**Kick-off: wheeled humanoid service robot**

Our client is a start-up with hotels and clinics waiting for trials. It needs its first robots working among guests soon, then 40 a year. The robot rolls on wheels and has two arms with hands, and a head with a face. It greets people, guides them and carries light things, indoors only.

What the users need:
- It stands about 1.6 m tall, and can move its face up or down by at least 300 mm to suit standing and seated people.
- Its base is at most 450 mm wide and 300 mm front to back, so that it can stand close to counters and chairs.
- It passes a 700 mm doorway with its arms down.
- It holds 2 kg in each hand at full reach, with at least 700 mm from shoulder to fingertip.
- It travels at 1.5 m/s, and climbs 1 in 12 access ramps.
- It works 2.5 hours on a charge.
- It weighs at most 50 kg, so that two people can lift it into a van.
- It parks by itself, stays up with the power off, and gets up again unaided.
- One press of an emergency stop takes the force out of arms and body without relying on software, and must not make the robot topple.
- Guests will touch it, so no joint may trap a finger. We will be assessed to ISO 13482.

Aim for a build cost of 45,000 euros a robot, and at most 40,000 euros of tooling for the whole programme.

We have our own machine shop, sheet metal, welding, printing and electronics assembly. Regular suppliers cover castings, forgings, extrusions, plastic and rubber moulding, formed sheet, gears, motors and finishing.

**Design reasoning**

**A small base under long arms**

The base decides the layout. With both arms out and loaded, 4 kg hangs 0.68 m from the shoulders, and two 3.4 kg arms balance about 0.30 m out. That moves the mass centre of a loaded 48 kg robot forward by (4 × 0.68 + 6.8 × 0.30) / 48 = 0.10 m. A statically stable base 300 mm deep touches the floor about 125 mm ahead of its middle. The 25 mm left would let it tip at about 0.4 m/s² of braking. A longer base breaks the brief, and ballast breaks the mass limit.

So the robot balances on two coaxial wheels of 250 mm. The base is then 250 mm deep and 366 mm wide over the wheel caps. The price is that it needs power to stay upright.

**One folding leg for height and for parking**

A telescopic column could move the face, but on two wheels it would still need a stand for parking. A folding leg does both jobs. The shin is 500 mm long and the thigh 290 mm. Straight, the robot is 1,833 mm tall. With the knee at 125 degrees and the hip at 90, the trunk is upright over the wheels and the crown is at about 1,450 mm. To park, the robot kneels on two rubber pads at the knee, and wheels and pads carry it.

At 1.6 m and at rest, the ankle stands at 31 degrees, the knee at 95 and the hip at 64. The program draws another pose of 1.6 m, at 49, 87 and 38 degrees, with the trunk ahead of the wheels as when the robot speeds up.

**Wheels without backlash**

A 1 in 12 ramp asks for 48 × 9.81 / 12 × 0.125 / 2 = 2.5 N m per wheel. Small geared motors would do that, but their backlash makes a balancing robot hunt. I use direct-drive hub motors rated at 8 N m, 25 N m peak. At 200 rpm they give 2.6 m/s. They have no brakes, since a braked balancing robot falls.

The ankle lies on the wheel axis, so it carries little but the wheels' torque: 2 × 25 = 50 N m at most, against 55 rated.

**One joint drive, built five times**

Ankle, hip, waist and both shoulder pitch axes share one drive: a frameless 60 mm motor, a size 20 strain wave unit at 160:1, a power-off brake and a dual encoder. One design means one set of turned housings, 200 a year, which helps the cost. The shaft is hollow, so cables pass through waist and shoulders.

At the shoulder, arm and load need 9.81 × (3.4 × 0.30 + 2 × 0.68) = 23 N m, against 30 rated. The hip is harder worked. In a deep bow it moves back to keep the balance, at most 0.29 m behind the axle, and the 25 kg above then load it with 25 × 9.81 × 0.29 = 71 N m. That is under the 120 N m peak but over the 55 rated, so deep bows must be brief.

**The knee needs a screw**

At 1.6 m, about 28 kg with the load rests on the knee, 0.29 m from its axis: 80 N m. In the low crouch it is 87 N m. With the shin at 65 degrees it reaches 28 × 9.81 × 0.50 = 137 N m. The size 20 gear is good for 64 N m on average, and its 93 mm flange already fills a leg 94 mm deep.

A 16 × 2 ball screw on a 50 mm crank gives 90 N m rated and 180 N m peak. The crank's lever shrinks to 26 mm at 10 degrees of bend, where the peak takes 180 / 0.0264 = 6.8 kN. The nut is good for 15 kN static. The 7075 push rod has 87 mm² in its 20/17 mm tube, so 7 kN of thrust gives 80 MPa there, against about 500 at yield; fatigue at its step and eye has still to be worked out. The motor swings on trunnions, so the screw sees hardly any side load. Below 10 and above 125 degrees only the rated torque is promised.

**A frame of plates**

Leg and chest are pairs of laser-cut 6061 plates, 8 mm in the leg and 6 mm in the chest, with milled ribs between them. Castings would need patterns for every shape. The plates' bearing seats are bored on the mill in one set-up. Two milled braces, dowelled at both ends, stiffen the shin in torsion.

**Slim arms and simple hands**

Strain wave gears of the needed torques do not fit a 56 mm arm. Roll, twist, elbow, forearm twist and wrist are bought planetary servos with brakes. The elbow carries about 9 N m of its 12, and the wrist about 2 of its 3. Just past the elbow's range, at 121 degrees, its yoke meets the block above it, which serves as a fixed stop. Shoulder roll has the thinnest margin: about 23 N m of 25, with the arm's mass estimated. Upper arm and forearm are aluminium tubes, sawn or turned to length.

Each hand has four fingers and a thumb, which bend on worm servos that hold their grip without current. A crossed link curls each fingertip, which saves four motors a hand. A worm alone would not let go of a caught hand, so each of these servos has a slip clutch. It gives way at 0.9 N m, which is at most 11 N at the pad of a straight finger and 41 N at the thumb's.

**Covers that need no moulds**

There are 28 different nylon shapes. Even at 5,000 euros a mould, injection moulding would cost 140,000 euros before the first robot. All are sintered from PA12 powder, and the outer skins are painted. The same process gives screw posts, snap seats and crowned walls at no extra tool cost. The tooling money goes on tyre, neck sleeve and the form for the polycarbonate visor.

**Fingers behind the knee**

Both limbs slope 17 degrees behind the knee. At 130 degrees of fold a wedge of 16 degrees stays open, and no edges pass each other. A pleated bellows covers crank and push rod. Past 115 degrees the knee folds at only 15 degrees a second, and pressure pads that switch at 10 N open it again. If the knee's encoder failed, the ball nut would run on to the drive head at 143 degrees and leave only 3 degrees open. A steel ring on the head, 3 mm thick, stops the nut at 132 degrees, with 14 degrees open.

**Supply, stop and cables**

A 468 Wh pack sits in the drum between the wheels. The trunk cable climbs from board to board through the leg and the hollow waist, tied down beside each leg joint, with rolling loops at ankle and hip.

The stop button's contacts cut the arms' supply and shut off the leg, waist and shoulder drives directly. Their brakes then fall in. The wheels brake to a standstill and go on balancing. A second button lets the brakes of waist and shoulders slip slowly, so that a trapped person can be freed. Ankle, knee and hip are left out, since the robot balances through the ankle, and the weight above would close knee and hip on a caught hand; once the stop is reset, the same button, held, raises the robot slowly and so opens those two.

**Assembly and service**

Joint drives, knee drive and hub motors are built and tested on the bench. The frame goes up from the ankle, with the trunk laid in on the way, then the head. The chest and leg covers close from the top down. Wheels, battery and drum follow, and the arms come last. Six screws free the drum's back and four more the battery.

**Check against the brief**

- Height and face travel: met, 1.6 m and about 380 mm against 300.
- Base: met in size, 366 × 250 mm of 450 × 300, but standing close is missed until the client answers: at 1.6 m the bent knee reaches about 300 mm ahead of the axle, and keeps the robot that far from a closed counter front. Rising to 1.82 m would draw it back over the wheels; will the client accept that height there? At a chair the face must stay low, and the knee then reaches 500 × sin 35° + 47 = 334 mm; will that gap do? Doorway: met, 546 mm of 700 across the hanging arms.
- Load and reach: reach met, 795 mm against 700. The 2 kg a hand is met by calculation for the other arm joints, but not shown for shoulder roll, the tightest: the arm must be weighed and the servo's heat tested under load, and a stronger servo fitted if it falls short. The fingers' grip on a smooth 2 kg object is to be tested.
- Speed and ramp: met by calculation, 2.6 m/s against 1.5, and 2.5 N m of 8.
- Running time: 468 / 150 = 3.1 hours, against 2.5, if the average draw is 150 W; to be tested.
- Mass: met on estimate as drawn, 44 kg of 50 by my tally of pieces; props, guards and hip stop have yet to be added.
- Parking, staying up with the power off, and rising: to be tested. First it has to be worked out that the parked mass centre lies between axle and pads, and that the wheels, with 50 N m at most, can bring it back over the axle.
- Emergency stop: met in the circuit for arms and body, though the worm-driven fingers keep their grip until their clutches slip; balance after a stop is to be tested on a tether. The clutches are to be tested too: they must hold the 2 kg yet let a guest pull a caught hand free.
- Finger traps and ISO 13482: missed at hip and elbow until their creases are guarded and the hip has a fixed stop; all joints are to be tested.
- Build cost and tooling: not costed. Parts, printing and the three tools must be priced against 45,000 and 40,000 euros, and delivery times obtained to date the first robots. The shared drive, the plate frame and the printed covers help to keep both costs down.

Three weak spots remain. The robot falls if it loses power while upright, so it must be held before it is switched off there. Spring-driven props fore and aft, let go only when a wheel drive loses power or is shut off upright, must catch it; their reach has to be worked out and tested at full speed, within the 6 kg left under the mass limit. Knee and hip exceed their rated torque in the deepest poses; how long their motors can stay there has to be worked out, and the control must limit it. Apart from knee and elbow, the joints have no hard stops and rely on their absolute encoders. A failed encoder could close the hip on a hand, so it needs a fixed stop just past its range, whose place and strength have to be worked out. Hip and elbow shut their covers to within 2 mm even inside their range, at 90 and 120 degrees, so both creases also need flexible guards, and room for these to fold has to be found.

**Falls and caught hands still open**

The model that follows has no props, no guards in the creases of hip and elbow, and no fixed stop at the hip. These hold up its release.

design.py (build123d, millimetres) builds the pieces and their assembly, and ends with product, the parts list, where each made piece names the folder of its shop programs. Its other words: bodies: what moves as one, the first standing still; joins: how the copies of a body hold; joints: a tree, each at 0 in the pose drawn; loops: pins that close a linkage; couples: gears, screws, belts and cables; rolls: how it runs on the floor; cables: drawn only; order: each copy with the way it comes from, and how far; show: about six seconds of the product at work; along: threaded on before the wire is fixed; slings: cloth or cord fast to two bodies; bends: pressed aside as the other moves; yearly: how many are made in a year; spec: the ratings, loads, sizes and flows of such a product; drives: what moves each axis; tools: tool points with their payload; balances: it walks, flies, swims or balances. Part 1 of 4:

FILE: design.py
"""Wheeled humanoid service robot: two hub motors, one folding leg, a turning chest, two six-axis arms with hands, and a head."""

import functools
import math
from contextlib import contextmanager

from build123d import *


# ---------------------------------------------------------------- Sizes
# In each link x is across, y to the rear and z upward along the link.

# Skeleton
WHEEL_D, WHEEL_W, WHEEL_X = 250, 74, 104
SHIN, THIGH, COLUMN = 500, 290, 238
SHOULDER_X, SHOULDER_Y, SHOULDER_Z = 240, 48, 258
UPPER_ARM, FOREARM, PALM = 350, 250, 100
TWIST_Z = 121  # the seam at which the upper arm twists
NECK_Y, NECK_Z, NOD_Z = 58, 320, 420

# Pose, in degrees from a straight leg and hanging arms; each axis with its range, speed, and rated and peak torque
ANKLE, KNEE, HIP = 49, 87, 38
ARM_POSE = {"left": dict(pitch=12, roll=-8, twist=-8, elbow=32, turn=-68, wrist=17, fingers=5, swing=-23, thumb=71),
            "right": dict(pitch=31, roll=-2, twist=-4, elbow=12, turn=101, wrist=15, fingers=22, swing=-85, thumb=90)}
AXES = {"ankle": (0, 65, 90, 55, 120), "knee": (0, 130, 90, 90, 180), "hip": (-15, 90, 90, 55, 120), "waist": (-90, 90, 120, 30, 60),
        "shoulder pitch": (-60, 170, 120, 30, 60), "shoulder roll": (-10, 120, 120, 25, 50), "arm twist": (-90, 90, 150, 12, 28),
        "elbow": (0, 120, 150, 12, 28), "forearm twist": (-90, 90, 180, 3, 6), "wrist": (-60, 60, 180, 3, 6),
        "neck yaw": (-70, 70, 120, 3, 6), "neck pitch": (-25, 25, 120, 3, 6),
        "finger": (0, 80, 120, 0.6, 0.9), "thumb swing": (-90, 90, 120, 0.6, 1.2), "thumb bend": (-15, 95, 120, 0.6, 0.9)}

# Covers
WALL, SEAM = 2.5, 0.6
DRUM_D, DRUM_X, CAP_HUB_D = 226, 102, 30
SHUTTER_R, SHUTTER_X, SHUTTER_ARC = 109, 80, 95  # the shutters close the slot in which the shin swings
SHIN_W, THIGH_W, LEG_HALF, LEG_CROWN = 152, 146, 47, 200
COLUMN_HALF, COLUMN_CROWN = 52, 150
TONGUE_X, KNUCKLE_GAP, KNUCKLE_CAP_D, SNAP_D, SNAP_L = 23.7, 11, 62, 36, 8
KNEEL, KNEE_PAD, KNEE_PAD_SEAT = 9, (12, 12, 3), (33, 43.2, -3.5)  # parked, the shin dips so far below level, and rests on two pads
KNEE_PIT, PIT_L = 17, 170  # slope behind the knee, in degrees from each limb; folded, it stays 16 degrees open
ROD_SLOT, GUARD_W, GUARD_T, GUARD_REACH, PLEATS = (138, 88), 60, 0.5, (146, 96), (12, 10)  # from the knee, along shin and thigh; pleats by count and depth
PRESSURE_PAD = (30, 64, 6)
# Chest sections: z, half width, front, back, front and back corner radius
CHEST_ROWS = [(0, 102, -54, 66, 40, 40), (80, 129, -64, 98, 38, 42), (160, 152, -74, 119, 38, 46), (245, 174, -84, 121, 62, 52), (330, 180, -94, 119, 76, 60)]
CHEST_X, CREASE_Z, CHEST_TOP, FACET_BLEND = 174, 160, 318, 5
CHEST_FACET, FACET_SLOPE = [(-74, CREASE_Z), (-38, 228), (-14, 280), (4, 309), (30, CHEST_TOP)], 0.6
CHEST_NAPE = [(84, CHEST_TOP), (110, 310), (126, 262)]
CHEST_SEAM = [(0, -10), (0, 5), (46, 16), (72, 80), (80, 160), (80, 190), (SHOULDER_Y, 200), (SHOULDER_Y, 305), (NECK_Y, 312), (NECK_Y, 330)]
VENTS = [(x, 84 + 12 * k) for x in (-66, 66) for k in range(6)]
# Neck sections: z, half width, half depth
NECK_ROWS = [(313, 87, 50), (338, 64, 45), (364, 49, 41), (390, 41, 39), (416, 38.5, 38), (442, 38.5, 38)]
# Head, from the nodding axis: an egg; half width, half depth and lean are series in the height, which runs from -1 to 1
HEAD_Z, HEAD_HALF = 105, 155
HEAD_WIDE, HEAD_DEEP, HEAD_LEAN = (99, 44), (123, 32, 15), (-12, 33, 0, 0, -29)
HEAD_SEAM = [(-17, -80), (54, 145), (54, 290)]
VISOR = [(0, 186), (62, 182), (87, 169), (97, 136), (89, 92), (64, 41), (33, 2), (0, -13)]
VISOR_T, VISOR_LEDGE, VISOR_GROOVE = 2, 6, 1.5
NECK_ROOM = [(-62, 50, 70), (-30, 44, 59), (0, 41, 50), (22, 41, 52), (42, 40, 42)]

# Directions in which a face looks, and patterns of holes
UP, DOWN, PLUS_X, MINUS_X, REAR, FRONT = Location(), Rot(180, 0, 0), Rot(0, 90, 0), Rot(0, -90, 0), Rot(-90, 0, 0), Rot(90, 0, 0)


def spots(face, xs, ys, zs):
    """Holes that look toward face, at each x, y and z."""
    return [Pos(x, y, z) * face for x in each(xs) for y in each(ys) for z in each(zs)]


def each(values):
    return values if isinstance(values, (tuple, list)) else (values,)


def both(size, middle=0):
    return middle - size, middle + size


def circle_of(d, count, z=0, start=0, face=UP):
    return [Rot(0, 0, start + 360 * k / count) * Pos(d / 2, 0, z) * face for k in range(count)]


def on(frame, places, lift=0):
    """The pattern carried into another frame, and lifted along its holes."""
    return [frame * place * Pos(0, 0, lift) for place in places]


PITCH = {2: 0.4, 2.5: 0.45, 3: 0.5, 4: 0.7, 5: 0.8, 6: 1, 10: 1.5}
CLEARANCE = {2: 2.4, 2.5: 2.9, 3: 3.4, 4: 4.5, 5: 5.5, 6: 6.6}
BOND, DOWEL_HOLE = 0.02, 9.97  # play for retaining compound in a bearing seat; the reamed hole that grips a 10 m6 pin
SEAT_17, SEAT_25, WAVE_SEAT, TAIL_SEAT = 17.01, 25.01, 19.03, 16.03  # m5 shafts for the inner rings of bearings; the press in a wave generator's 19 H7 bore; the brake's seat
TIGHT, SLIP, BUSH_BORE = -0.03, 0.03, 10.08  # reamed holes for m6 dowels; the bore of a bush, which closes to 10.05 as it is pressed in
WIDE_PAIR_HOLE = 4.1  # reamed slip holes for two 4 mm dowels that stand far apart
BEARINGS = {"6800": (10, 12.9, 19, 5), "6803": (17, 19.9, 26, 5), "6805": (25, 28.8, 37, 7), "6203": (17, 24.4, 40, 12),
            "6005": (25, 32, 47, 12), "7201": (12, 18, 32, 10)}

# Joint drive of ankle, hip, waist and shoulder pitch; z = 0 is its output face
# Housing, brackets and sleeves mate with a size 20 strain wave unit: a flange of 93 with eight M5 on 82, round a body of 72
DRIVE_D, GEAR_D, GEAR_CIRCLE, HOUSING_D, STATOR_D, TAIL_BORE, PILOT_D, RATIO = 93, 72, 82, 66, 60, 61, 40, 160
GEAR_TOP, FLANGE_Z, GEAR_END, MOUNT_Z, STATOR_Z, TAIL_Z, BRAKE_Z, CAP_Z, IDLER_Z = -5, -21, -29, -36, -42, -62, -69, -89, -93
BRAKE_L, STACK = 12, 15
CUP_Z, NOSE_Z, NOSE_BEARING_Z, OUTPUT_THREAD = -8, -34.5, -25, 7.5  # the flexspline's long cup; the rotor's front bearing lies inside it
SEAL, SEAL_Z, SEAL_PLATE_T = (22, 28, 4), -35.5, 1.5  # the grease seal between gear and motor: shaft, seat and width
WASHER, WASHER_T, WASHER_ROOM = (21.5, 25.7), 0.4, 0.8  # the wave washer behind the rotor's rear bearing is 1.6 high when free, and presses with 65 N
OUTPUT_HOLES = circle_of(52, 8, start=22.5)
MOUNT_HOLES, GEAR_HOLES, FOOT_W = circle_of(GEAR_CIRCLE, 8, start=22.5), circle_of(GEAR_CIRCLE, 2), 80
BRAKE_HOLES = circle_of(41, 3, start=60, face=DOWN)
CAP_HOLES = circle_of(HOUSING_D - 0.6, 3, 4.5, start=60, face=PLUS_X)
LEAD_NOTCH, PORT_D, AXIS_PORT_D, LEAD_PORT = (25, 10), 12, 13, Pos(HOUSING_D / 2, 0, (TAIL_Z + BRAKE_Z) / 2) * PLUS_X
SLEEVE_L, SLEEVE_FLOOR, SLEEVE_FLANGE = 97, 6, 10
SLEEVE_HOLES, SLEEVE_DOWELS = spots(UP, both(6.5), both(22), 0), spots(UP, 0, both(29), 0)
SLEEVE_D, SLEEVE_PORT_D, LEAD_SLOT = 71, 18, 18
SLEEVE_PORTS = circle_of(SLEEVE_D, 2, MOUNT_Z - SLEEVE_L + 18, face=PLUS_X)

# Frame of leg and chest
PLATE_X, PLATE_T, PLATE_HALF, CHEST_PLATE_T = 47, 8, 33, 6
BRACKET_X = PLATE_X + MOUNT_Z
RIB_H, RIB_T, RIB_SCREW, POST_X = 40, 12, 12, 30
SHIN_RIBS, THIGH_RIBS, CHEST_RIBS = [(-26, 258)], [(0, 126), (0, 196)], [(-20, 68), (6, 196)]
SHIN_BRACES, BRACE_T, BRACE_H, BRACE_BORE, BRACE_SCREW, HEAD_ROOM = [(0, 80), (-17, 410)], 30, 44, 20, (9.5, 16), 5.2
CUP_SCREW, HUB_HOLES = 26, circle_of(56, 6)
FLOOR_TOP, FLOOR_T, FLOOR_Y, BLOCK_X, PANEL_X, PANEL_T = -48, 10, both(41), 69, 96, 3
AXLE_D, AXLE_FLAT, CLAMP_T, CLAMP_X, CLAMP_Y = 16, 6.5, 10, (76, 89), both(15)
BLOCK_SCREWS, PANEL_SCREWS, TRAY_SCREWS, LUG_X = (sum(CLAMP_X) / 2, both(27)), (both(27), -20), (both(84), (-26, -4)), 90
# The pack: 21700 cells in rows of 7 and 6, two deep (141 of its length), and behind them a bay for the management board; the strap lies in a channel across each end
PACK_L, PACK_Z, PACK_FRONT, PACK_BACK, PACK_BAY, CELL_PITCH, CELL_R = 150, -3, DRIVE_D / 2 + 1, 102, (-32, 26), 21.3, 11.5
PACK_BOTTOM = PACK_Z - 3 * CELL_PITCH - CELL_R
BLOCK_DOWELS = spots(DOWN, sum(CLAMP_X) / 2, both(36), FLOOR_TOP)
TRAY_W, TRAY_T, FOAM_T, FOAM_GAP = 34, 1.5, 1.5, 1
STRAP, STRAP_Z = (PACK_L / 2 + 0.2, PACK_BACK + FOAM_GAP - FLOOR_Y[1]), sum(TRAY_SCREWS[1]) / 2
SHELF_X, SHELF_W, SHELF_Y = both(38), 42, (22, 45, 66)
SHELF_SCREWS = spots(UP, both(12), 30, FLOOR_TOP + TRAY_T)
RESISTOR_AT, RESISTOR_HOLES = Pos(-45, -6, FLOOR_TOP - FLOOR_T) * DOWN, [Pos(10.7, 19.85, 0), Pos(-10.7, -19.85, 0)]
CUTOUT_AT = RESISTOR_AT * Pos(0, 0, 16)
CONTACTOR_AT, CONTACTOR_HOLES = Pos(10, FLOOR_Y[0], FLOOR_TOP - FLOOR_T / 2) * FRONT, spots(UP, both(26), 0, 0)
DRUM_POSTS, SOCKET_TILT = (both(88), both(98)), 65
WAIST_Z = 6
HIP_BRACKET_H = COLUMN + WAIST_Z + MOUNT_Z - SLEEVE_L
COLUMN_POSTS, COLUMN_SCREWS = (both(54), (76, 216)), (56, 98)
BASE_T, BASE_Y, DECK_T, DECK_TOP, DECK_Y, SEAT_X = 16, (-26, 0, 26), 12, 310, both(17, NECK_Y), both(32)
BOX_SCREWS, STOP_Z = ((-18, 58), (80, 172)), 240

# Boards: 80 x 56, each on a frame; drive and base boards have a thermal pad beneath
BOARD, BOARD_T, BOARD_SEAT = (80, 56), 1.6, 3
BOARD_HOLES = spots(UP, both(36), both(24), 0)
PANEL_BOARDS = [Pos(0, 0, 58) * MINUS_X * Rot(0, 0, 90), Pos(0, -71, 0) * MINUS_X]
POWER_BOARD = Pos(41, 0, FLOOR_TOP - FLOOR_T) * DOWN * Rot(0, 0, 90)
KNEE_BOARD = Pos(PLATE_X, -4, 324) * MINUS_X * Rot(0, 0, 180)
HIP_BOARD = Pos(BRACKET_X, 0, 77) * PLUS_X * Rot(0, 0, 90)
CHEST_BOARD, HUB_BOARD = Pos(0, 24, 128) * MINUS_X * Rot(0, 0, 90), Pos(0, 41, 205) * MINUS_X
PLUGS = {"Drive board": {"in": (-32, 9.5), "out": (-32, -9.5), "motor": (32, 0), "encoder": (-17, 23.5)},
         "Base board": {"power": (-33, 0)},
         "Power board": {"battery": (-8, 16.5), "pack": (-23, 22), "resistor": (-32, 0), "left": (-6, -20.5), "base": (19.5, -22.5), "right": (32, 9.5), "leg": (32, -9.7),
                         "key": (1, -9), "coil": (3, -1)},
         "Hub board": {"in": (-33.5, 11.8), "computer": (-33.5, -8.5), "converter": (34, 0), "neck": (-22.3, 21.5), "stop": (-24, -23.6),
                       "left": (6.5, 21.5), "left arm": (22.5, 21.5), "right": (6.5, -21.5), "right arm": (22.5, -21.5)}}

# Cable holders: the trunk is tied down on both sides of each joint of the leg
HOLDER_BASE, HOLDER_H, LOOP_R, LOOP_X = 10, 6, HOUSING_D / 2 + 3, (-43.9, -13.7)
HOLDERS = {"Chassis floor": [Pos(-30, FLOOR_Y[0], FLOOR_TOP - FLOOR_T / 2) * FRONT], "Shin braces": [Pos(LOOP_X[1], BRACE_T / 2, SHIN_BRACES[0][1]) * REAR, Pos(19, -32, 410) * FRONT],
           "Thigh ribs": [Pos(-18, -RIB_T / 2, 140) * FRONT, Pos(-41, RIB_T / 2, 209) * REAR], "Hip bracket": [Pos(-BRACKET_X, 35, 30) * MINUS_X * Rot(0, 0, 90)]}

# Knee: a ball screw on trunnions works a crank on the thigh
CRANK_R, CRANK_LEAD, TRUNNION, SCREW_LEAD = 50, 26, (6, SHIN - 280), 2
CRANK_PIN = (CRANK_R * math.sin(math.radians(CRANK_LEAD)), CRANK_R * math.cos(math.radians(CRANK_LEAD)))
CRANK_X, CRANK_SLOT, CRANK_SCREWS, KNEE_PIN_D, KNEE_BEARING_X = 23, 20, ((-14, 10), (70, 92)), 25, 33
HEAD_T, HEAD_X, HEAD_HOLES, KNEE_PORT = 24, 45.9, circle_of(46, 4, start=45), -35
KNEE_PILOT_D, KNEE_SPIGOT_L, KNEE_RECESS_L = 38, 2, 2.5  # a spigot centres the motor housing in the drive head, so that the screw's three bearings run in line
CRANK_DOWELS = (CRANK_SCREWS[0], sum(CRANK_SCREWS[1]) / 2)
KNEE_STACK, KNEE_BRAKE_L, NUT_L, SCREW_TIP, PUSH_ROD, EYE_W, EYE_FLAT, SHIM = 32, 28, 40, 160, 179, 15, 16, 0.5
KNEE_WAIST, KNEE_BORE, SENSOR_HOLES = 18, 12, circle_of(48, 2, start=30)
KNEE_STOP = (36, 20, 3)  # outside, bore and thickness of the ring that the ball nut meets at 132 degrees
PIT_SLOPE = Pos(0, 0, SHIN) * Rot(KNEE_PIT, 0, 0)
PRESSURE_PADS, PAD_LEADS = on(PIT_SLOPE, spots(REAR, both(51), 0, -84)), on(PIT_SLOPE, spots(REAR, both(41), 0, -109))

# Hub motor; z = 0 is the wheel's inner face
RIM_D, WHEEL_CAP_D, MOTOR_D, COVER_Z, WEB_Z, LAMINATION_Z = 228, 210, 213, 22, 56, 36
WHEEL_BEARINGS, CAP_SEAT, TAPE_T, COVER_HOLES = (12, WEB_Z), 71, 0.8, circle_of(219, 8, COVER_Z, face=DOWN)

# Arms. A hinge servo: diameter, length, output diameter, pilot, height and size of its foot, screw size, screw circle
ROLL_SERVO = dict(d=60, length=55, out=50, pilot=10, foot=47, pad=(36, 88, 5), screw=4, holes=circle_of(40, 6))
ELBOW_SERVO = dict(d=52, length=46, out=44, pilot=10, foot=30, pad=(44, 34, 10), screw=3, holes=circle_of(34, 6))
ELBOW_STEM = (30, 75)  # the elbow's motor and brake stand up into the arm tube
NOD_SERVO = dict(d=32, length=44, out=27, pilot=6, foot=21, pad=(20, 45, 5), screw=3, holes=circle_of(18, 4, start=45))
WRIST_SERVO = {**NOD_SERVO, "length": 52}  # longer by its brake
ROLL_EARS, WRIST_EARS, ELBOW_FEET = (both(11), both(37)), (both(6), both(19.3)), (both(18), both(9))
# A twist servo: diameter, length, output diameter, pilot, screw circle
ARM_SERVO = dict(d=50, length=76, out=44, pilot=20, holes=circle_of(34, 6))
SMALL_SERVO = dict(d=32, length=46, out=29, pilot=10, holes=circle_of(20, 4, start=45))
FOREARM_SERVO = {**SMALL_SERVO, "length": 60}  # longer by its brake
ARM_SERVO_FEET, SMALL_SERVO_SIDE = circle_of(36, 4, start=45), 16
DISC_D, DISC_FLOOR = 112, 7
DISC_X = SHOULDER_X - ROLL_SERVO["foot"] - DISC_FLOOR
ARM, ARM_WALL, ARM_ROUND, SHOULDER_R, CHEEK, LINK_FLOOR, JOINT_CAP_D = 56, 2, 4, 33, 4.5, -38, 52
CAP_RINGS = [(21, 25), (41, 45)]
PLUG, PLUG_L, PLUG_FLOOR, TUBE_SCREWS = ARM - 2 * ARM_WALL - 0.5, 28, 6, (both(19.5), (8, 22))
ELBOW_TOP = ELBOW_SERVO["foot"] + 3
TUBE_L = UPPER_ARM - TWIST_Z - ELBOW_TOP
YOKE_HALF, YOKE_END, SPAR_D, SPAR_END, COLLAR_D, COLLAR_L = 11, 51, 36, 214, 48, 12
TURN_Z = FOREARM - WRIST_SERVO["foot"] - COLLAR_L
SPAR_SCREWS = circle_of(SPAR_D, 4, -YOKE_END - 8, start=45, face=PLUS_X)
SERVO_SCREWS = circle_of(SPAR_D, 4, SMALL_SERVO_SIDE - TURN_Z, start=45, face=PLUS_X)
SLEEVE_SCREW = Pos(0, SPAR_D / 2, -YOKE_END - 8) * REAR
FOREARM_ROWS = [(-14, 61, 47), (-56, 61, 47), (-220, 43, 43)]

# Hand, from the wrist axis; the palm looks toward -y. The four fingers are alike, and the thumb has a plain base
PALM_W, PALM_T, PALM_END, LID_Y, FINGERS = 84, 26, 89.5, 8, (-31.5, -10.5, 10.5, 31.5)
FINGER_NAMES = "index", "middle", "ring", "little"
FINGER_W, FINGER_T, PROXIMAL, DISTAL, THUMB_TIP, KEY = 19.6, 17, 50, 45, 38, 4
ANCHOR, TIP_PIN, LINK_X, LINK_T = (3.2, -4.5), (-4.2, -3.5), 5.5, 1.2
LINK_L = math.dist(ANCHOR, (TIP_PIN[0], TIP_PIN[1] - PROXIMAL))
LID_SCREWS = spots(REAR, both(21), LID_Y, -78) + spots(REAR, both(32), LID_Y, -42)
PALM_SEAMS, THUMB_LEAN, THUMB_HUB = (-23, -80), 65, 10
THUMB_ROOT, THUMB_JOINT = Pos(0, -13.5, -38), Pos(0, -8, -14) * Rot(-THUMB_LEAN, 0, 0) * Pos(0, 0, -39) * Rot(0, 0, 180)
THUMB_SCREWS, THUMB_FIX, THUMB_PLAY = spots(FRONT, both(5), 0, 0), Pos(0, 8, 28) * REAR, 0.5
PAD, PAD_Z, WIRE_WAY = (13, 22, 1.5), 16, both(4, -17)

# Head carrier
FACE_Y, FACE_T, CAMERA_Z, DISPLAY_Z = -75, 4, 158, 92
BROW_POSTS, NAPE_POSTS = (both(36), 203), (both(24.5), (96, 150))
FACE_SCREWS = spots(REAR, both(14), FACE_Y + FACE_T, (CAMERA_Z, *both(30, DISPLAY_Z)))

# ---------------------------------------------------------------- Features that many pieces share

LOW, HIGH = (Align.CENTER, Align.CENTER, Align.MIN), (Align.CENTER, Align.CENTER, Align.MAX)
CUT, KEEP = Mode.SUBTRACT, Mode.INTERSECT


def outline(points, plane=Plane.XY, corner=fillet):
    """A closed sketch through (u, v) or (u, v, radius)."""
    with BuildSketch(plane) as sketch:
        with BuildLine():
            Polyline([p[:2] for p in points], close=True)
        make_face()
        for u, v, size in (p for p in points if len(p) > 2):
            corner(sketch.vertices().sort_by_distance((u, v, 0))[0], size)
    return sketch.sketch


def turned(*points, mode=Mode.ADD):
    """Revolves a half section of (diameter, z) or (diameter, z, chamfer) about z."""
    revolve(outline([(d / 2, *rest) for d, *rest in points], Plane.XZ, chamfer), Axis.Z, mode=mode)


def across(points, x0, x1, mode=Mode.ADD):
    """Extrudes a side view of (y, z) from x0 to x1."""
    extrude(outline(points, Plane.YZ.offset(x0)), x1 - x0, dir=(1, 0, 0), mode=mode)


def block(x, y, z, mode=Mode.ADD):
    """A box between two values of each axis."""
    with Locations((sum(x) / 2, sum(y) / 2, sum(z) / 2)):
        Box(*(abs(b - a) for a, b in (x, y, z)), mode=mode)


def boss(places, d, height, mode=Mode.ADD):
    with Locations(*each(places)):
        Cylinder(d / 2, height, align=LOW, mode=mode)


def bore(places, d, depth, lead=0):
    """Plain holes, with a lead-in chamfer if they fit something."""
    with Locations(*each(places)):
        Cylinder(d / 2, depth, align=HIGH, mode=CUT)
        if lead:
            Cone(d / 2, d / 2 + lead, lead, align=HIGH, mode=CUT)


def tap(places, size, depth):
    """Blind threads, with the core hole three pitches deeper."""
    bore(places, size, depth)
    bore(places, size - PITCH[size], depth + 3 * PITCH[size])


def sink(places, size, depth):
    """Clearance holes for ISO 10642 heads."""
    boss(places, 2.24 * size, 1, CUT)
    bore(places, CLEARANCE[size], depth, lead=(2.24 * size - CLEARANCE[size]) / 2)


def dowel_holes(places, d, depth, lead=0.3, point=0.3):
    """Blind holes that grip a dowel; they end in the drill's point."""
    bore(places, d + TIGHT, depth, lead)
    with Locations(*on(UP, places, -depth)):
        Cone(0, d / 2 - 0.1, point * (d - 0.2), align=HIGH, mode=CUT)


def tube(d, inside, z0, z1):
    turned((inside, z0), (d, z0), (d, z1), (inside, z1))


def rounded(width, depth, radius, plane=Plane.XY):
    with BuildSketch(plane) as sketch:
        RectangleRounded(width, depth, radius)
    return sketch.sketch


def oval(a, b, z, y=0):
    with BuildSketch(Plane.XY.offset(z)) as sketch:
        with Locations((0, y)):
            Ellipse(a, b)
    return sketch.sketch


def behind(seam, more=0):
    """All that lies behind a seam, which is given in side view from below upward."""
    with BuildPart() as room:
        with BuildSketch(Plane.YZ):
            Polygon(*seam, (300, seam[-1][1]), (300, seam[0][1]), align=None)
            if more:
                offset(amount=more, kind=Kind.INTERSECTION)
        extrude(amount=250, both=True, mode=Mode.ADD)
    return room.part


def posts(places, front, rear, skin):
    """Screw posts of a front or rear cover, along y. Each place is the face that the post bears on."""
    with BuildPart() as post:
        boss(places, 12 if rear else 9, 220)
        add(skin, mode=KEEP)
    add(post.part)
    if front:
        bore(on(UP, [p * DOWN for p in places]), 2.7, front)
    else:
        boss(places, 4, 220, CUT)
        boss(on(UP, places, WALL), 7.6, 220, CUT)


# ---------------------------------------------------------------- Skin


def leg_section(width, less=0, half=LEG_HALF, crown=LEG_CROWN):
    """Flat sides, and a crowned front and back."""
    with BuildSketch() as sketch:
        Rectangle(width - 2 * less, 4 * half)
        for y in both(crown - half):
            with Locations((0, y)):
                Circle(crown - less, mode=KEEP)
    return sketch.sketch


@functools.cache
def barrel(width, less=0, half=LEG_HALF, crown=LEG_CROWN):
    """The knuckle that a leg section sweeps about x."""
    x, sag = width / 2 - less, crown - half
    edge = math.sqrt((crown - less) ** 2 - x ** 2) - sag
    with BuildPart() as body:
        with BuildSketch(Plane.XZ):
            with BuildLine():
                ThreePointArc((-x, edge), (0, half - less), (x, edge))
                Polyline((x, edge), (x, 0), (-x, 0), (-x, edge))
            make_face()
        revolve(axis=Axis.X)
    return body.part


@functools.cache
def limb(width, length, less=0, half=LEG_HALF, crown=LEG_CROWN):
    with BuildPart() as body:
        extrude(leg_section(width, less, half, crown), length)
    return body.part


@functools.cache
def chest_body(less=0):
    """A rounded wedge, cut by the sloping facet above the crease; a blend runs round the facet."""
    with BuildPart() as body:
        for z, half, front, back, front_r, back_r in CHEST_ROWS:
            with BuildSketch(Plane.XY.offset(z)) as section:
                with Locations((0, (front + back) / 2)):
                    Rectangle(2 * (half - less), back - front - 2 * less)
                fillet(section.vertices().group_by(Axis.Y)[0], front_r - less)
                fillet(section.vertices().group_by(Axis.Y)[-1], back_r - less)
        loft()
        if less:
            split(bisect_by=Plane.XY.offset(less))
        fillet(body.edges().group_by(Axis.Z)[0], 9 - less)
        facet = [(y + less * math.cos(a), z - less * math.sin(a)) for (y, z), a in zip(CHEST_FACET, (0.54, 0.48, 0.48, 0.9, math.pi / 2))]
        nape = [(y - less * math.cos(a), z - less * math.sin(a)) for (y, z), a in zip(CHEST_NAPE, (math.pi / 2, 0.8, 0.15))]
        with BuildSketch(Plane.YZ):
            with BuildLine():
                Spline(facet, tangents=[(FACET_SLOPE, 1), (1, 0)])
                Line(facet[-1], nape[0])
                Spline(nape, tangents=[(1, 0), (0.15, -1)])
                Polyline(nape[-1], (140, -5), (facet[0][0] - FACET_SLOPE * (facet[0][1] + 5), -5), facet[0])
            make_face()
        extrude(amount=CHEST_X - less, both=True, mode=KEEP)
        rim = [edge for face in body.faces().filter_by(GeomType.EXTRUSION).sort_by(Axis.Y)[:2] for edge in face.edges()]
        fillet([edge for edge in rim if abs(edge.center().X) > 1 and edge.center().Z < CHEST_TOP - WALL - 1], FACET_BLEND - less)
    return body.part


@functools.cache
def head_body(less=0):
    """An egg that leans back, with the chin forward."""
    series = lambda terms, c: sum(term * c ** k for k, term in enumerate(terms))
    with BuildPart() as body:
        for k in range(21):
            turn = math.radians(2 + 176 * k / 20)
            c, s = -math.cos(turn), math.sin(turn)
            with BuildSketch(Plane((0, series(HEAD_LEAN, c), HEAD_Z + (HEAD_HALF - less) * c), x_dir=(0, 1, 0), z_dir=(0, 0, 1))):
                Ellipse((series(HEAD_DEEP, c) - less) * s, (series(HEAD_WIDE, c) - less) * s)
        loft()
    return body.part


@functools.cache
def visor_room(more=0):
    """The shield outline of the visor, drawn out forward from the middle of the head."""
    line = [Vector(x, z) for x, z in VISOR] + [Vector(-x, z) for x, z in VISOR[-2:0:-1]]
    ways = [(line[(k + 1) % len(line)] - line[k - 1]).normalized() for k in range(len(line))]
    with BuildPart() as room:
        with BuildSketch(Plane.XZ.offset(22)):
            with BuildLine():
                Spline([p + Vector(-way.Y, way.X) * more for p, way in zip(line, ways)], periodic=True)
            make_face()
        extrude(amount=150, dir=(0, -1, 0))
    return room.part


# ---------------------------------------------------------------- Base and wheels


def make_chassis_floor():
    with BuildPart() as part:
        block(both(PANEL_X), FLOOR_Y, (FLOOR_TOP - FLOOR_T, FLOOR_TOP))
        for spin in (UP, Rot(0, 0, 180)):
            bore(on(spin, spots(UP, CLAMP_X, CLAMP_Y, FLOOR_TOP) + spots(UP, *BLOCK_SCREWS, FLOOR_TOP)), CLEARANCE[6], FLOOR_T)
            bore(on(spin, [p * DOWN for p in BLOCK_DOWELS]), WIDE_PAIR_HOLE, FLOOR_T, lead=0.3)
        bore(on(Pos(0, 0, FLOOR_TOP), SLEEVE_HOLES), CLEARANCE[5], FLOOR_T)
        bore(on(Pos(0, 0, FLOOR_TOP), SLEEVE_DOWELS), WIDE_PAIR_HOLE, FLOOR_T, lead=0.3)
        bore(on(POWER_BOARD, BOARD_HOLES) + on(RESISTOR_AT, RESISTOR_HOLES), 3, FLOOR_T)
        for x in SHELF_X:
            bore(on(Pos(x, 0, -TRAY_T), SHELF_SCREWS), 4, FLOOR_T)
        tap(spots(REAR, both(LUG_X), FLOOR_Y[1], FLOOR_TOP - FLOOR_T / 2) + on(CONTACTOR_AT, CONTACTOR_HOLES), 4, 8.5)
    return part.part


def make_axle_block():
    top = AXLE_FLAT - 1
    with BuildPart() as part:
        block((BLOCK_X, PANEL_X), both(FLOOR_Y[1]), (FLOOR_TOP, top))
        bore(Pos(PANEL_X, 0, 0) * PLUS_X, AXLE_D, PANEL_X - BLOCK_X, lead=0.5)
        bore(Pos(PANEL_X, 0, -27) * PLUS_X, 19, PANEL_X - BLOCK_X)
        bore(spots(UP, CLAMP_X, CLAMP_Y, top), CLEARANCE[6], top - FLOOR_TOP)
        tap(spots(DOWN, *BLOCK_SCREWS, FLOOR_TOP), 6, 12)
        dowel_holes(BLOCK_DOWELS, 4, 7)
        tap(spots(PLUS_X, PANEL_X, *PANEL_SCREWS), 4, 9)
        for face, y in zip((FRONT, REAR), both(FLOOR_Y[1])):
            tap(spots(face, TRAY_SCREWS[0][1], y, TRAY_SCREWS[1]), 4, 8)
    return part.part


def make_axle_clamp():
    with BuildPart() as part:
        extrude(rounded(26, 44, 4, Plane((sum(CLAMP_X) / 2, 0, 0))), CLAMP_T)
        bore(spots(UP, CLAMP_X, CLAMP_Y, CLAMP_T), 6, CLAMP_T)
    return part.part


def make_end_panel():
    with BuildPart() as part:
        face = Pos(PANEL_T, 0, 0) * PLUS_X
        boss(PLUS_X, DRUM_D - 2 * WALL - 0.6, PANEL_T)
        bore(face, 20, PANEL_T)
        bore(spots(PLUS_X, PANEL_T, *PANEL_SCREWS), CLEARANCE[4], PANEL_T)
        bore(spots(PLUS_X, PANEL_T, 72, (-26, 18)) + spots(PLUS_X, PANEL_T, both(22), -80), 36, PANEL_T)
        for board in PANEL_BOARDS:
            bore(on(board, BOARD_HOLES), 3, PANEL_T)
    return part.part


def make_battery_strap():
    """It presses the pack's feet against the axle blocks; no screw goes into the pack."""
    (x, y), t, end = STRAP, TRAY_T, TRAY_SCREWS[0][1] + 7
    half = [(x, y, t), (x, 0, 2 * t), (end, 0), (end, t), (x + t, t, t), (x + t, y + t, 2 * t)]
    with BuildPart() as part:
        extrude(outline(half + [(-p[0], *p[1:]) for p in half[::-1]], Plane.XY.offset(STRAP_Z)), TRAY_W / 2, both=True)
        bore(spots(REAR, TRAY_SCREWS[0], t, TRAY_SCREWS[1]), CLEARANCE[4], t)
    return part.part


def make_battery_shelf():
    """It carries the pack, and guards its underside."""
    (start, edge, end), t = SHELF_Y, TRAY_T
    with BuildPart() as part:
        across([(start, FLOOR_TOP + t), (edge + t, FLOOR_TOP + t, 2 * t), (edge + t, PACK_BOTTOM, t), (end, PACK_BOTTOM), (end, PACK_BOTTOM - t),
                (edge, PACK_BOTTOM - t, 2 * t), (edge, FLOOR_TOP, t), (start, FLOOR_TOP)], *both(SHELF_W / 2))
        bore(SHELF_SCREWS, CLEARANCE[4], t)
    return part.part


def make_brake_resistor():
    with BuildPart() as part:
        block(both(14.5), both(25), (0, 2.5))
        block(both(7.5), both(25), (0, 16))
        boss(Pos(0, 35, 8) * FRONT, 3, 70)
        boss(RESISTOR_HOLES, 3.3, 2.5, CUT)
    return part.part


def make_thermal_cutout():
    """Its clip grips the resistor's case."""
    with BuildPart() as part:
        block(both(8), both(8), (-7, 0.5))
        block(both(7.5), both(8), (-7, 0), CUT)
        boss(UP, 15, 8)
        block(both(2.4), both(13), (6, 7))
    return part.part


def make_contactor():
    with BuildPart() as part:
        extrude(rounded(40, 32, 3), 36)
        extrude(rounded(62, 10, 4), 3)
        boss(CONTACTOR_HOLES, CLEARANCE[4], 3, CUT)
        boss(spots(UP, both(10), 6, 36), 9, 5)
    return part.part


def make_battery_foam():
    """The strap squeezes it by a third."""
    with BuildPart() as part:
        extrude(rounded(PACK_L - 10, TRAY_W - 2, 3), FOAM_T)
    return part.part


def make_battery_pack():
    near, x = PACK_FRONT + CELL_R, PACK_L / 2
    far = near + CELL_PITCH * math.cos(math.radians(30))
    with BuildPart() as part:
        with BuildSketch(Plane.YZ):
            Polygon(*((y, PACK_Z + k * CELL_PITCH) for y, k in ((near, 3), (near, -3), (far, -2.5), (far, 2.5))), align=None)
            offset(amount=CELL_R)
        extrude(amount=x + TRAY_T, both=True)
        across([(far, PACK_BAY[0]), (PACK_BACK, PACK_BAY[0], 2), (PACK_BACK, PACK_BAY[1], 2), (far, PACK_BAY[1])], *both(x - 2))
        for side in (1, -1):
            block((side * x, side * PACK_L), (0, PACK_BACK), both(TRAY_W / 2 + 0.3, STRAP_Z), CUT)
            block((side * (BLOCK_X - 1), side * x), (FLOOR_Y[1], near), both(TRAY_W / 2, STRAP_Z))
    return part.part


@functools.cache
def drum_body(less=0):
    with BuildPart() as body:
        Cylinder(DRUM_D / 2 - less, 2 * (DRUM_X - less), rotation=(0, 90, 0))
    return body.part


def drum_half(side):
    """The drum with the opening in which the shin swings; its flanges close over the end panels."""
    with BuildPart() as part:
        add(drum_body())
        add(drum_body(WALL), mode=CUT)
        Cylinder(DRUM_D / 2 - 9, 4 * DRUM_X, rotation=(0, 90, 0), mode=CUT)
        block(both(SHIN_W / 2 + 1), (-DRUM_D, 50), (-3, DRUM_D), CUT)
        block(both(DRUM_D), (-side * DRUM_D, side * SEAM / 2), both(DRUM_D), CUT)
        posts(spots(REAR if side > 0 else FRONT, DRUM_POSTS[0], 0, DRUM_POSTS[1]), 16 * (side < 0), side > 0, drum_body(1))
    return part.part


def make_drum_front_cover():
    return drum_half(-1)


SOCKET_PLACE = Rot(-SOCKET_TILT, 0, 0) * Pos(0, DRUM_D / 2, 0) * REAR  # when the robot kneels, the ankle turns the drum until the socket looks straight back


def make_drum_rear_cover():
    lugs = spots(REAR, both(LUG_X), FLOOR_Y[1], FLOOR_TOP - FLOOR_T / 2)
    with BuildPart() as part:
        add(drum_half(1))
        posts(lugs, 0, True, drum_body(1))
        boss(lugs, CLEARANCE[4], WALL, CUT)
        boss(SOCKET_PLACE * DOWN, 26, 6)
        bore(SOCKET_PLACE, 19.3, 6, lead=0.5)
    return part.part


def shutter(side):
    """It swings with the shin, just under the drum's skin."""
    arc = math.radians(SHUTTER_ARC)
    with BuildPart() as skin:
        Cylinder(SHUTTER_R - 1, 2 * SHUTTER_X, rotation=(0, 90, 0))
    with BuildPart() as part:
        Cylinder(SHUTTER_R, 2 * SHUTTER_X, rotation=(0, 90, 0))
        Cylinder(SHUTTER_R - WALL, 2 * SHUTTER_X, rotation=(0, 90, 0), mode=CUT)
        across([(side * 0.2, 0), (side * 200 * math.sin(arc), 200 * math.cos(arc)), (side * 200, 200), (side * 0.2, 200)], -DRUM_X, DRUM_X, KEEP)
        block(both(PLATE_X + PLATE_T + 0.5), both(PLATE_HALF + 0.5), (0, 200), CUT)
        posts(rib_posts(SHIN_BRACES[:1], side, BRACE_T), 14 * (side < 0), side > 0, skin.part)
    return part.part


def make_front_shutter():
    return shutter(-1)


def make_rear_shutter():
    return shutter(1)


def make_wheel_axle():
    inner, outer = WHEEL_BEARINGS
    start, step = BLOCK_X + 6 - WHEEL_X, PANEL_X - WHEEL_X
    with BuildPart() as part:
        turned((9, start), (AXLE_D - 0.03, start, 0.5), (AXLE_D - 0.03, step), (SEAT_17, step, 0.3), (SEAT_17, inner + 12), (22, inner + 12), (22, 34),
               (20, 34), (20, outer, 0.5), (SEAT_17, outer), (SEAT_17, outer + 12, 0.5), (0, outer + 12), (0, 35), (9, 35))
        block((AXLE_FLAT, 12), both(12), (start, step), CUT)
        block((9, 12), both(12), (38, outer), CUT)
        bore(Pos(0, 11, 29) * REAR, 9, 22)
    return part.part


def make_wheel_rim():
    outer = WHEEL_BEARINGS[1]
    with BuildPart() as part:
        turned((RIM_D, 2, 0.5), (RIM_D, WHEEL_W, 0.5), (WHEEL_CAP_D + 3, WHEEL_W, 0.5), (WHEEL_CAP_D + 3, CAP_SEAT), (WHEEL_CAP_D - 8, CAP_SEAT), (WHEEL_CAP_D - 8, WEB_Z + 3.5),
               (50, WEB_Z + 3.5), (50, outer + 15), (34, outer + 15), (34, outer + 12), (40 + BOND, outer + 12), (40 + BOND, WEB_Z, 0.5),
               (MOTOR_D - 3, WEB_Z), (MOTOR_D - 3, LAMINATION_Z + 11), (MOTOR_D, LAMINATION_Z + 11), (MOTOR_D, COVER_Z, 0.5), (RIM_D - 3, COVER_Z), (RIM_D - 3, 2, 0.5))
        tap(COVER_HOLES, 3, 8)
    return part.part


def make_motor_cover():
    inner = WHEEL_BEARINGS[0]
    with BuildPart() as part:
        turned((34, inner - 2), (50, inner - 2, 0.5), (50, COVER_Z - 3), (RIM_D - 3.06, COVER_Z - 3), (RIM_D - 3.06, COVER_Z, 0.5), (50, COVER_Z), (50, inner + 12),
               (40 + BOND, inner + 12, 0.5), (40 + BOND, inner), (34, inner))
        bore(on(UP, COVER_HOLES, 3), CLEARANCE[3], 3)
    return part.part


def make_tyre():
    with BuildPart() as part:
        revolve(outline([(RIM_D / 2 + 0.05, 0), (WHEEL_D / 2, 0, 7), (WHEEL_D / 2, WHEEL_W, 9), (RIM_D / 2 + 0.05, WHEEL_W)], Plane.XZ), Axis.Z)
    return part.part


def make_cap_tape():
    with BuildPart() as part:
        tube(WHEEL_CAP_D - 1, WHEEL_CAP_D - 8, CAP_SEAT, CAP_SEAT + TAPE_T)
    return part.part


def make_wheel_cap():
    """A low dome with a faint hub in its middle."""
    seat, r = CAP_SEAT, WHEEL_CAP_D / 2
    crown = CAP_HUB_D / 2, seat + 7
    with BuildPart() as part:
        with BuildSketch(Plane.XZ):
            with BuildLine():
                Polyline(crown, (crown[0] - 1, seat + 7.8), (0, seat + 7.8), (0, seat + 4.5), (r - 7, seat + 3), (r - 7, seat - 4), (r - 4.2, seat - 4),
                         (r - 4.2, seat + TAPE_T), (r, seat + TAPE_T), (r, seat + 3))
                TangentArc((r, seat + 3), (r - 2.5, seat + 5.5), tangent=(0, 1))
                TangentArc(crown, (r - 2.5, seat + 5.5), tangent=(1, 0))
            make_face()
        revolve(axis=Axis.Z)
    return part.part


def make_wheel_stator():
    """Laminations and windings on a spoked carrier."""
    z = LAMINATION_Z
    with BuildPart() as part:
        turned((20.04, 34), (36, 34), (36, z + 3), (158, z + 3), (158, z), (200, z), (200, z + 10), (158, z + 10), (158, z + 7), (36, z + 7), (36, 50), (20.04, 50))
        block((9.02, 11), both(6), (38, 50))
        bore(circle_of(112, 6, z + 7), 38, 4)
        with Locations(*circle_of(177, 27, z + 5)):
            Box(21, 15, 22)
    return part.part


def make_wheel_magnet_ring():
    with BuildPart() as part:
        tube(MOTOR_D - 0.06, 201.2, LAMINATION_Z - 1, LAMINATION_Z + 11)
    return part.part


def make_wheel_encoder():
    with BuildPart() as part:
        block((21, 35), both(8), (COVER_Z + 5, LAMINATION_Z + 3))
    return part.part


def make_wheel_encoder_ring():
    with BuildPart() as part:
        tube(62, 50.1, COVER_Z, COVER_Z + 4.5)
    return part.part


# ---------------------------------------------------------------- Joint drive


def housing_tail(end):
    """The open end of a motor housing: the leads' port and the end cap's screws."""
    bore(LEAD_PORT, PORT_D, 4)
    sink(on(Pos(0, 0, end), CAP_HOLES), 3, 4)


def make_drive_housing():
    seat = SEAL_Z - SEAL_PLATE_T
    with BuildPart() as part:
        turned((STATOR_D, GEAR_END, 0.5), (DRIVE_D, GEAR_END, 0.5), (DRIVE_D, MOUNT_Z), (HOUSING_D - 0.04, MOUNT_Z), (HOUSING_D - 0.04, CAP_Z, 0.5), (TAIL_BORE, CAP_Z, 0.5),
               (TAIL_BORE, TAIL_Z), (STATOR_D, TAIL_Z), (STATOR_D, STATOR_Z), (57, STATOR_Z), (57, seat), (STATOR_D, seat))
        bore(on(Pos(0, 0, GEAR_END), MOUNT_HOLES), CLEARANCE[5], GEAR_END - MOUNT_Z)
        bore(on(Pos(0, 0, GEAR_END), GEAR_HOLES), 4, GEAR_END - MOUNT_Z)
        housing_tail(CAP_Z)
    return part.part


def make_rotor_shaft():
    """The seal runs on its ground collar."""
    nose, collar, rotor = NOSE_BEARING_Z, NOSE_Z + 0.5, STATOR_Z + 0.5
    with BuildPart() as part:
        turned((13, nose + 5), (SEAT_17, nose + 5, 0.4), (SEAT_17, nose), (WAVE_SEAT, nose, 0.3), (WAVE_SEAT, collar), (SEAL[0], collar, 0.5), (SEAL[0], rotor),
               (19, rotor), (19, TAIL_Z, 0.3), (SEAT_17, TAIL_Z), (SEAT_17, BRAKE_Z - 1, 0.3), (TAIL_SEAT, BRAKE_Z - 1), (TAIL_SEAT, -84.5, 0.4), (13, -84.5))
    return part.part


def make_seal_plate():
    """Bonded all round, it shuts the gear's grease off from motor, brake and encoder; the sealed front bearing shuts the way into the hollow shaft."""
    (shaft, seat, width), under = SEAL, SEAL_Z - SEAL_PLATE_T
    with BuildPart() as part:
        turned((seat, SEAL_Z, 0.4), (STATOR_D - BOND, SEAL_Z), (STATOR_D - BOND, under, 0.3), (seat + 5, under), (seat + 5, SEAL_Z - width - 1, 0.3),
               (shaft + 2, SEAL_Z - width - 1), (shaft + 2, SEAL_Z - width), (seat, SEAL_Z - width))
    return part.part


def make_shaft_seal():
    """Its lip looks toward the grease."""
    (shaft, seat, width), top = SEAL, SEAL_Z
    with BuildPart() as part:
        turned((seat + 0.1, top), (seat + 0.1, top - width, 0.4), (shaft + 1, top - width), (shaft - 0.2, top - 1), (shaft + 1.4, top - 0.6), (shaft + 2.6, top - width + 1),
               (seat - 1.6, top - width + 1), (seat - 1.6, top))
    return part.part


def make_wave_washer():
    (inside, d), rise = WASHER, WASHER_ROOM + 0.2 - WASHER_T
    with BuildPart() as part:
        for start in (0, 180):
            for angle in range(start, start + 181, 15):
                with BuildSketch(Plane.XZ.rotated((0, 0, angle))):
                    with Locations(((inside + d) / 4, WASHER_T / 2 + rise * math.sin(math.radians(1.5 * angle)) ** 2)):
                        Rectangle((d - inside) / 2, WASHER_T)
            loft(ruled=True)
    return part.part


def bearing_plate(bearing, lip, room=0):
    _, _, d, width = BEARINGS[bearing]
    floor = TAIL_Z - width - room
    with BuildPart() as part:
        turned((lip, BRAKE_Z), (TAIL_BORE - BOND, BRAKE_Z, 0.5), (TAIL_BORE - BOND, TAIL_Z, 0.3), (d + BOND, TAIL_Z, 0.4), (d + BOND, floor), (lip, floor))
        bore(on(Pos(0, 0, BRAKE_Z), BRAKE_HOLES), 3, TAIL_Z - BRAKE_Z)
        with BuildSketch(Plane.XY.offset(BRAKE_Z)):
            SlotCenterPoint((TAIL_BORE / 2, 0), (LEAD_NOTCH[0], 0), LEAD_NOTCH[1])
        extrude(amount=TAIL_Z - BRAKE_Z, mode=CUT)
    return part.part


def make_bearing_plate():
    return bearing_plate("6803", 21, WASHER_ROOM)


def end_cap(*middle):
    with BuildPart() as part:
        turned(*middle, (HOUSING_D - 0.04, -3, 0.5), (HOUSING_D - 0.04, 0), (TAIL_BORE - 0.04, 0), (TAIL_BORE - 0.04, 9, 0.5), (49, 9), (49, 0))
        bore(CAP_HOLES, 3, 9)
    return part.part


def make_end_cap():
    """Its spigot carries the bearing of the far side plate."""
    z = IDLER_Z - CAP_Z
    return end_cap((AXIS_PORT_D, 0), (AXIS_PORT_D, z - 7), (SEAT_25, z - 7, 0.5), (SEAT_25, z), (28, z), (28, -3))


def make_wire_tube():
    with BuildPart() as part:
        tube(12, 10, CAP_Z + 1, -2)
    return part.part


def make_reducer_case():
    """Circular spline with the flange, outer ring of the crossed roller bearing, lip seal, and an O-ring on the spigot."""
    with BuildPart() as part:
        turned((62.06, GEAR_TOP), (GEAR_D, GEAR_TOP, 0.5), (GEAR_D, FLANGE_Z), (DRIVE_D, FLANGE_Z, 0.5), (DRIVE_D, GEAR_END), (STATOR_D - 0.03, GEAR_END), (STATOR_D - 0.03, NOSE_Z, 0.4),
               (51.2, NOSE_Z), (51.2, -18.05), (62.06, -18.05))
        bore(on(Pos(0, 0, FLANGE_Z), MOUNT_HOLES), CLEARANCE[5], FLANGE_Z - GEAR_END)
        bore(on(Pos(0, 0, FLANGE_Z), GEAR_HOLES), CLEARANCE[4], FLANGE_Z - GEAR_END)
    return part.part

def make_reducer_output():
    """Flexspline and inner ring, with a 40 h7 pilot, and a boss inside the cup for the input's bearing."""
    with BuildPart() as part:
        turned((12.05, 3), (PILOT_D - 0.02, 3, 0.5), (PILOT_D - 0.02, 0), (62, 0), (62, -18), (53, -18), (53, CUP_Z), (51, CUP_Z), (51, NOSE_Z), (49.4, NOSE_Z), (49.4, CUP_Z),
               (32, CUP_Z), (32, NOSE_BEARING_Z), (26 + BOND, NOSE_BEARING_Z, 0.4), (26 + BOND, NOSE_BEARING_Z + 5), (24, NOSE_BEARING_Z + 5), (24, NOSE_BEARING_Z + 6), (12.05, NOSE_BEARING_Z + 6))
        bore(OUTPUT_HOLES, 4, OUTPUT_THREAD)
    return part.part


def make_wave_generator():
    with BuildPart() as part:
        tube(49.2, 19, NOSE_Z + 0.5, NOSE_BEARING_Z - 1)
    return part.part


def stator(top, stack):
    """Laminations with twelve coils."""
    with BuildPart() as part:
        tube(STATOR_D - 0.04, 38, top - stack, top)
        with Locations(*circle_of(47, 12, top - stack / 2)):
            Box(7, 8, stack + 8)
    return part.part


def make_motor_stator():
    return stator(STATOR_Z, STACK)


def make_motor_rotor():
    with BuildPart() as part:
        tube(37, 19.04, STATOR_Z - STACK - 0.5, STATOR_Z + 0.5)
    return part.part


def brake_body(length):
    with BuildPart() as part:
        turned((24, 0), (48, 0), (48, -length), (24, -length), (24, -4.2), (35, -4.2), (35, -1.8), (24, -1.8))
        bore(on(Pos(0, 0, -length), BRAKE_HOLES), CLEARANCE[3], length)
        block((20.4, 25), (0.4, 4), (-length, 0), CUT)  # a groove for the encoder's lead
    return part.part


def brake_disc(inside):
    with BuildPart() as part:
        turned((inside + 0.04, -1), (22, -1), (22, -2), (34, -2), (34, -4), (22, -4), (22, -10), (inside + 0.04, -10))
    return part.part


def make_encoder():
    with BuildPart() as part:
        turned((29, 0), (48, 0), (48, -3), (34, -3), (34, -7), (29, -7))
        bore(on(Pos(0, 0, -3), BRAKE_HOLES), CLEARANCE[3], 3)
    return part.part


def encoder_disc(inside):
    with BuildPart() as part:
        tube(28, inside + 0.04, -2, 0)
    return part.part


def grommet(hole, length):
    with BuildPart() as part:
        turned((hole - 2.2, -length), (hole + 0.08, -length, 0.5), (hole + 0.08, 0), (hole + 3, 0), (hole + 3, 3, 0.8), (hole - 2.2, 3))
    return part.part


def lead_slot(plane, start, end, depth):
    """The drive's leads and their grommet pass through it as the drive goes in."""
    with BuildSketch(plane) as slot:
        SlotCenterPoint(tuple((a + b) / 2 for a, b in zip(start, end)), end, LEAD_SLOT)
    extrude(slot.sketch, -depth, mode=CUT)


def make_drive_sleeve():
    floor, neck = MOUNT_Z - SLEEVE_L, MOUNT_Z - SLEEVE_FLANGE
    with BuildPart() as part:
        turned((HOUSING_D, MOUNT_Z, 0.5), (DRIVE_D, MOUNT_Z, 0.5), (DRIVE_D, neck), (SLEEVE_D, neck), (SLEEVE_D, floor, 0.5), (16, floor), (16, floor + SLEEVE_FLOOR),
               (HOUSING_D, floor + SLEEVE_FLOOR))
        bore(on(Pos(0, 0, MOUNT_Z), MOUNT_HOLES), 5, SLEEVE_FLANGE)
        bore(on(Pos(0, 0, floor + SLEEVE_FLOOR), SLEEVE_HOLES), CLEARANCE[5], SLEEVE_FLOOR)
        bore(on(Pos(0, 0, floor) * DOWN, SLEEVE_DOWELS), WIDE_PAIR_HOLE, SLEEVE_FLOOR, lead=0.3)
        bore(on(UP, SLEEVE_PORTS, 0.1), SLEEVE_PORT_D, 6)
        lead_slot(Plane.YZ.offset(DRIVE_D / 2), (0, GEAR_END), (0, LEAD_PORT.position.Z), (DRIVE_D - HOUSING_D) / 2 + 3)
    return part.part


def bracket(height, leads):
    """A ring round a joint drive, on a foot; its slot runs out to leads."""
    with BuildPart() as part:
        with BuildSketch(Plane.YZ) as side:
            Circle(DRIVE_D / 2)
            Rectangle(FOOT_W, height, align=(Align.CENTER, Align.MIN))
            fillet(side.vertices().filter_by_position(Axis.Y, 1, DRIVE_D / 2), 12)
        extrude(amount=BRACKET_X, both=True)
        face = Pos(BRACKET_X, 0, 0) * PLUS_X
        bore(face, HOUSING_D, 2 * BRACKET_X, lead=0.5)
        tap(on(face, MOUNT_HOLES), 5, 12)
        tap(on(Pos(0, 0, height), SLEEVE_HOLES), 5, 11)
        dowel_holes(on(Pos(0, 0, height), SLEEVE_DOWELS), 4, 7)
        lead_slot(Plane.YZ.offset(BRACKET_X), (0, 0), leads, 2 * BRACKET_X)
    return part.part


def make_ankle_bracket():
    return bracket(-FLOOR_TOP, (DRIVE_D / 2, 0))


def make_hip_bracket():
    with BuildPart() as part:
        add(bracket(HIP_BRACKET_H, (0, 50)))
        tap(on(HIP_BOARD, BOARD_HOLES) + on(Rot(0, 0, 180) * HIP_BOARD, BOARD_HOLES), 3, 6)
        tap(spots(REAR, 0, FOOT_W / 2, COLUMN_SCREWS), 4, 9)
    return part.part


# ---------------------------------------------------------------- Leg


def rib_screws(ribs, face, x):
    return [p for y, z in ribs for p in spots(face, x, y, both(RIB_SCREW, z))]


def rib_posts(ribs, side, thickness=RIB_T):
    return [p for y, z in ribs for p in spots(REAR if side > 0 else FRONT, both(POST_X), y + side * thickness / 2, z)]


def brace_holes(braces, side, x, dowels=False):
    """Four screws in each end of a brace, or the two dowels between them."""
    return [p for y, z in braces for p in spots(PLUS_X if side > 0 else MINUS_X, side * x, y if dowels else both(BRACE_SCREW[0], y), both(BRACE_SCREW[1], z))]


def shin_posts(side):
    return rib_posts(SHIN_RIBS, side) + rib_posts(SHIN_BRACES[1:], side, BRACE_T)


def make_cross_rib():
    with BuildPart() as part:
        Box(2 * PLATE_X, RIB_T, RIB_H)
        bore(Pos(0, RIB_T / 2, 0) * REAR, 28, RIB_T)
        bore(rib_posts([(0, 0)], 1), 3.8, RIB_T)
        tap(rib_screws([(0, 0)], PLUS_X, PLATE_X) + rib_screws([(0, 0)], MINUS_X, -PLATE_X), 5, 12)
    return part.part


def make_shin_brace():
    """A thick tube that keeps the two shin plates from turning against each other, and so stiffens the shin in torsion."""
    with BuildPart() as part:
        Box(2 * PLATE_X, BRACE_T, BRACE_H)
        bore(Pos(PLATE_X, 0, 0) * PLUS_X, BRACE_BORE, 2 * PLATE_X)
        bore(rib_posts([(0, 0)], 1, BRACE_T), 3.8, BRACE_T)
        for side in (1, -1):
            tap(brace_holes([(0, 0)], side, PLATE_X), 5, 11)
            dowel_holes(brace_holes([(0, 0)], side, PLATE_X, True), 4, 7)
    return part.part


def plate_face(side, z=0):
    """The outer face of a side plate, at a joint's axis."""
    return Pos(side * (PLATE_X + PLATE_T), 0, z) * (PLUS_X if side > 0 else MINUS_X)


def drive_end(side, z):
    """The left plate is bolted to the drive's output; the right one rides on its end cap."""
    inside = plate_face(side, z) * Pos(0, 0, -PLATE_T) * DOWN
    if side > 0:
        bore(inside, PILOT_D, PLATE_T, lead=0.5)
        bore(on(plate_face(side, z), OUTPUT_HOLES), CLEARANCE[4], PLATE_T)
    else:
        bore(inside, 37 + BOND, 6, lead=0.5)
        bore(inside, 33, PLATE_T)


def windows(side, *spans):
    for z0, z1, width in spans:
        extrude(rounded(width, z1 - z0, 12, Plane.YZ.offset(side * PLATE_X).shift_origin((side * PLATE_X, 0, (z0 + z1) / 2))), PLATE_T, dir=(side, 0, 0), mode=CUT)


def shin_plate(side):
    w, face, x = PLATE_HALF, PLUS_X if side > 0 else MINUS_X, side * (PLATE_X + PLATE_T)
    neck = [(w, SHIN - 122, 20), (11, SHIN - 49, 10), (11, SHIN), (-19, SHIN), (-19, SHIN - 48, 10), (-w, SHIN - 62, 10)]
    with BuildPart() as part:
        across([(w, 0), *neck, (-w, 0)], *sorted((side * PLATE_X, x)))
        for z in (0, SHIN):
            boss(plate_face(side, z) * DOWN, 2 * w, PLATE_T)
        fillet(part.edges().filter_by(Axis.X).filter_by_position(Axis.Z, SHIN - 32, SHIN - 26), 8)
        drive_end(side, 0)
        bore(plate_face(side, SHIN) * Pos(0, 0, -PLATE_T) * DOWN, PILOT_D, PLATE_T, lead=0.5)
        bore(on(plate_face(side, SHIN), HUB_HOLES), CLEARANCE[4], PLATE_T)
        bore(spots(face, x, both(CUP_SCREW), SHIN), 3, PLATE_T)
        bore(rib_screws(SHIN_RIBS, face, x) + brace_holes(SHIN_BRACES, side, abs(x)), CLEARANCE[5], PLATE_T)
        bore(brace_holes(SHIN_BRACES, side, abs(x)), 9.5, HEAD_ROOM)  # sunk heads pass the cables in the drum
        bore([p * DOWN for p in brace_holes(SHIN_BRACES, side, PLATE_X, True)], 4 + SLIP, PLATE_T, lead=0.3)
        bore(Pos(side * PLATE_X, *TRUNNION) * face * DOWN, 12, PLATE_T, lead=0.4)
        windows(side, (112, 146, 30), (160, 194, 30), *[(292, 326, 30), (340, 374, 30)] * (side < 0))
        if side > 0:
            bore(on(KNEE_BOARD, BOARD_HOLES) + on(plate_face(side, SHIN), SENSOR_HOLES), 3, PLATE_T)
            bore(Pos(x, 11, 394) * face, 22, PLATE_T)  # for the angle sensor's lead
    return part.part


def make_shin_drive_plate():
    return shin_plate(1)


def make_shin_idler_plate():
    return shin_plate(-1)


def thigh_plate(side):
    w, face, x = PLATE_HALF, PLUS_X if side > 0 else MINUS_X, side * (PLATE_X + PLATE_T)
    with BuildPart() as part:
        across([(-24, 60, 6), (14.5, 60, 6), (w, 121, 20), (w, THIGH), (-w, THIGH), (-w, 104, 20)], *sorted((side * PLATE_X, x)))
        boss(plate_face(side, THIGH) * DOWN, 2 * w, PLATE_T)
        drive_end(side, THIGH)
        bore(spots(face, x, both(CUP_SCREW), THIGH), 3, PLATE_T)
        bore(spots(face, x, *CRANK_SCREWS), CLEARANCE[6], PLATE_T)
        bore([p * DOWN for p in spots(face, side * PLATE_X, *CRANK_DOWELS)], 6 + SLIP, PLATE_T, lead=0.3)
        bore(rib_screws(THIGH_RIBS, face, x), CLEARANCE[5], PLATE_T)
        windows(side, (147, 175, 36), (218, 248, 36))
    return part.part


def make_thigh_drive_plate():
    return thigh_plate(1)


def make_thigh_idler_plate():
    return thigh_plate(-1)
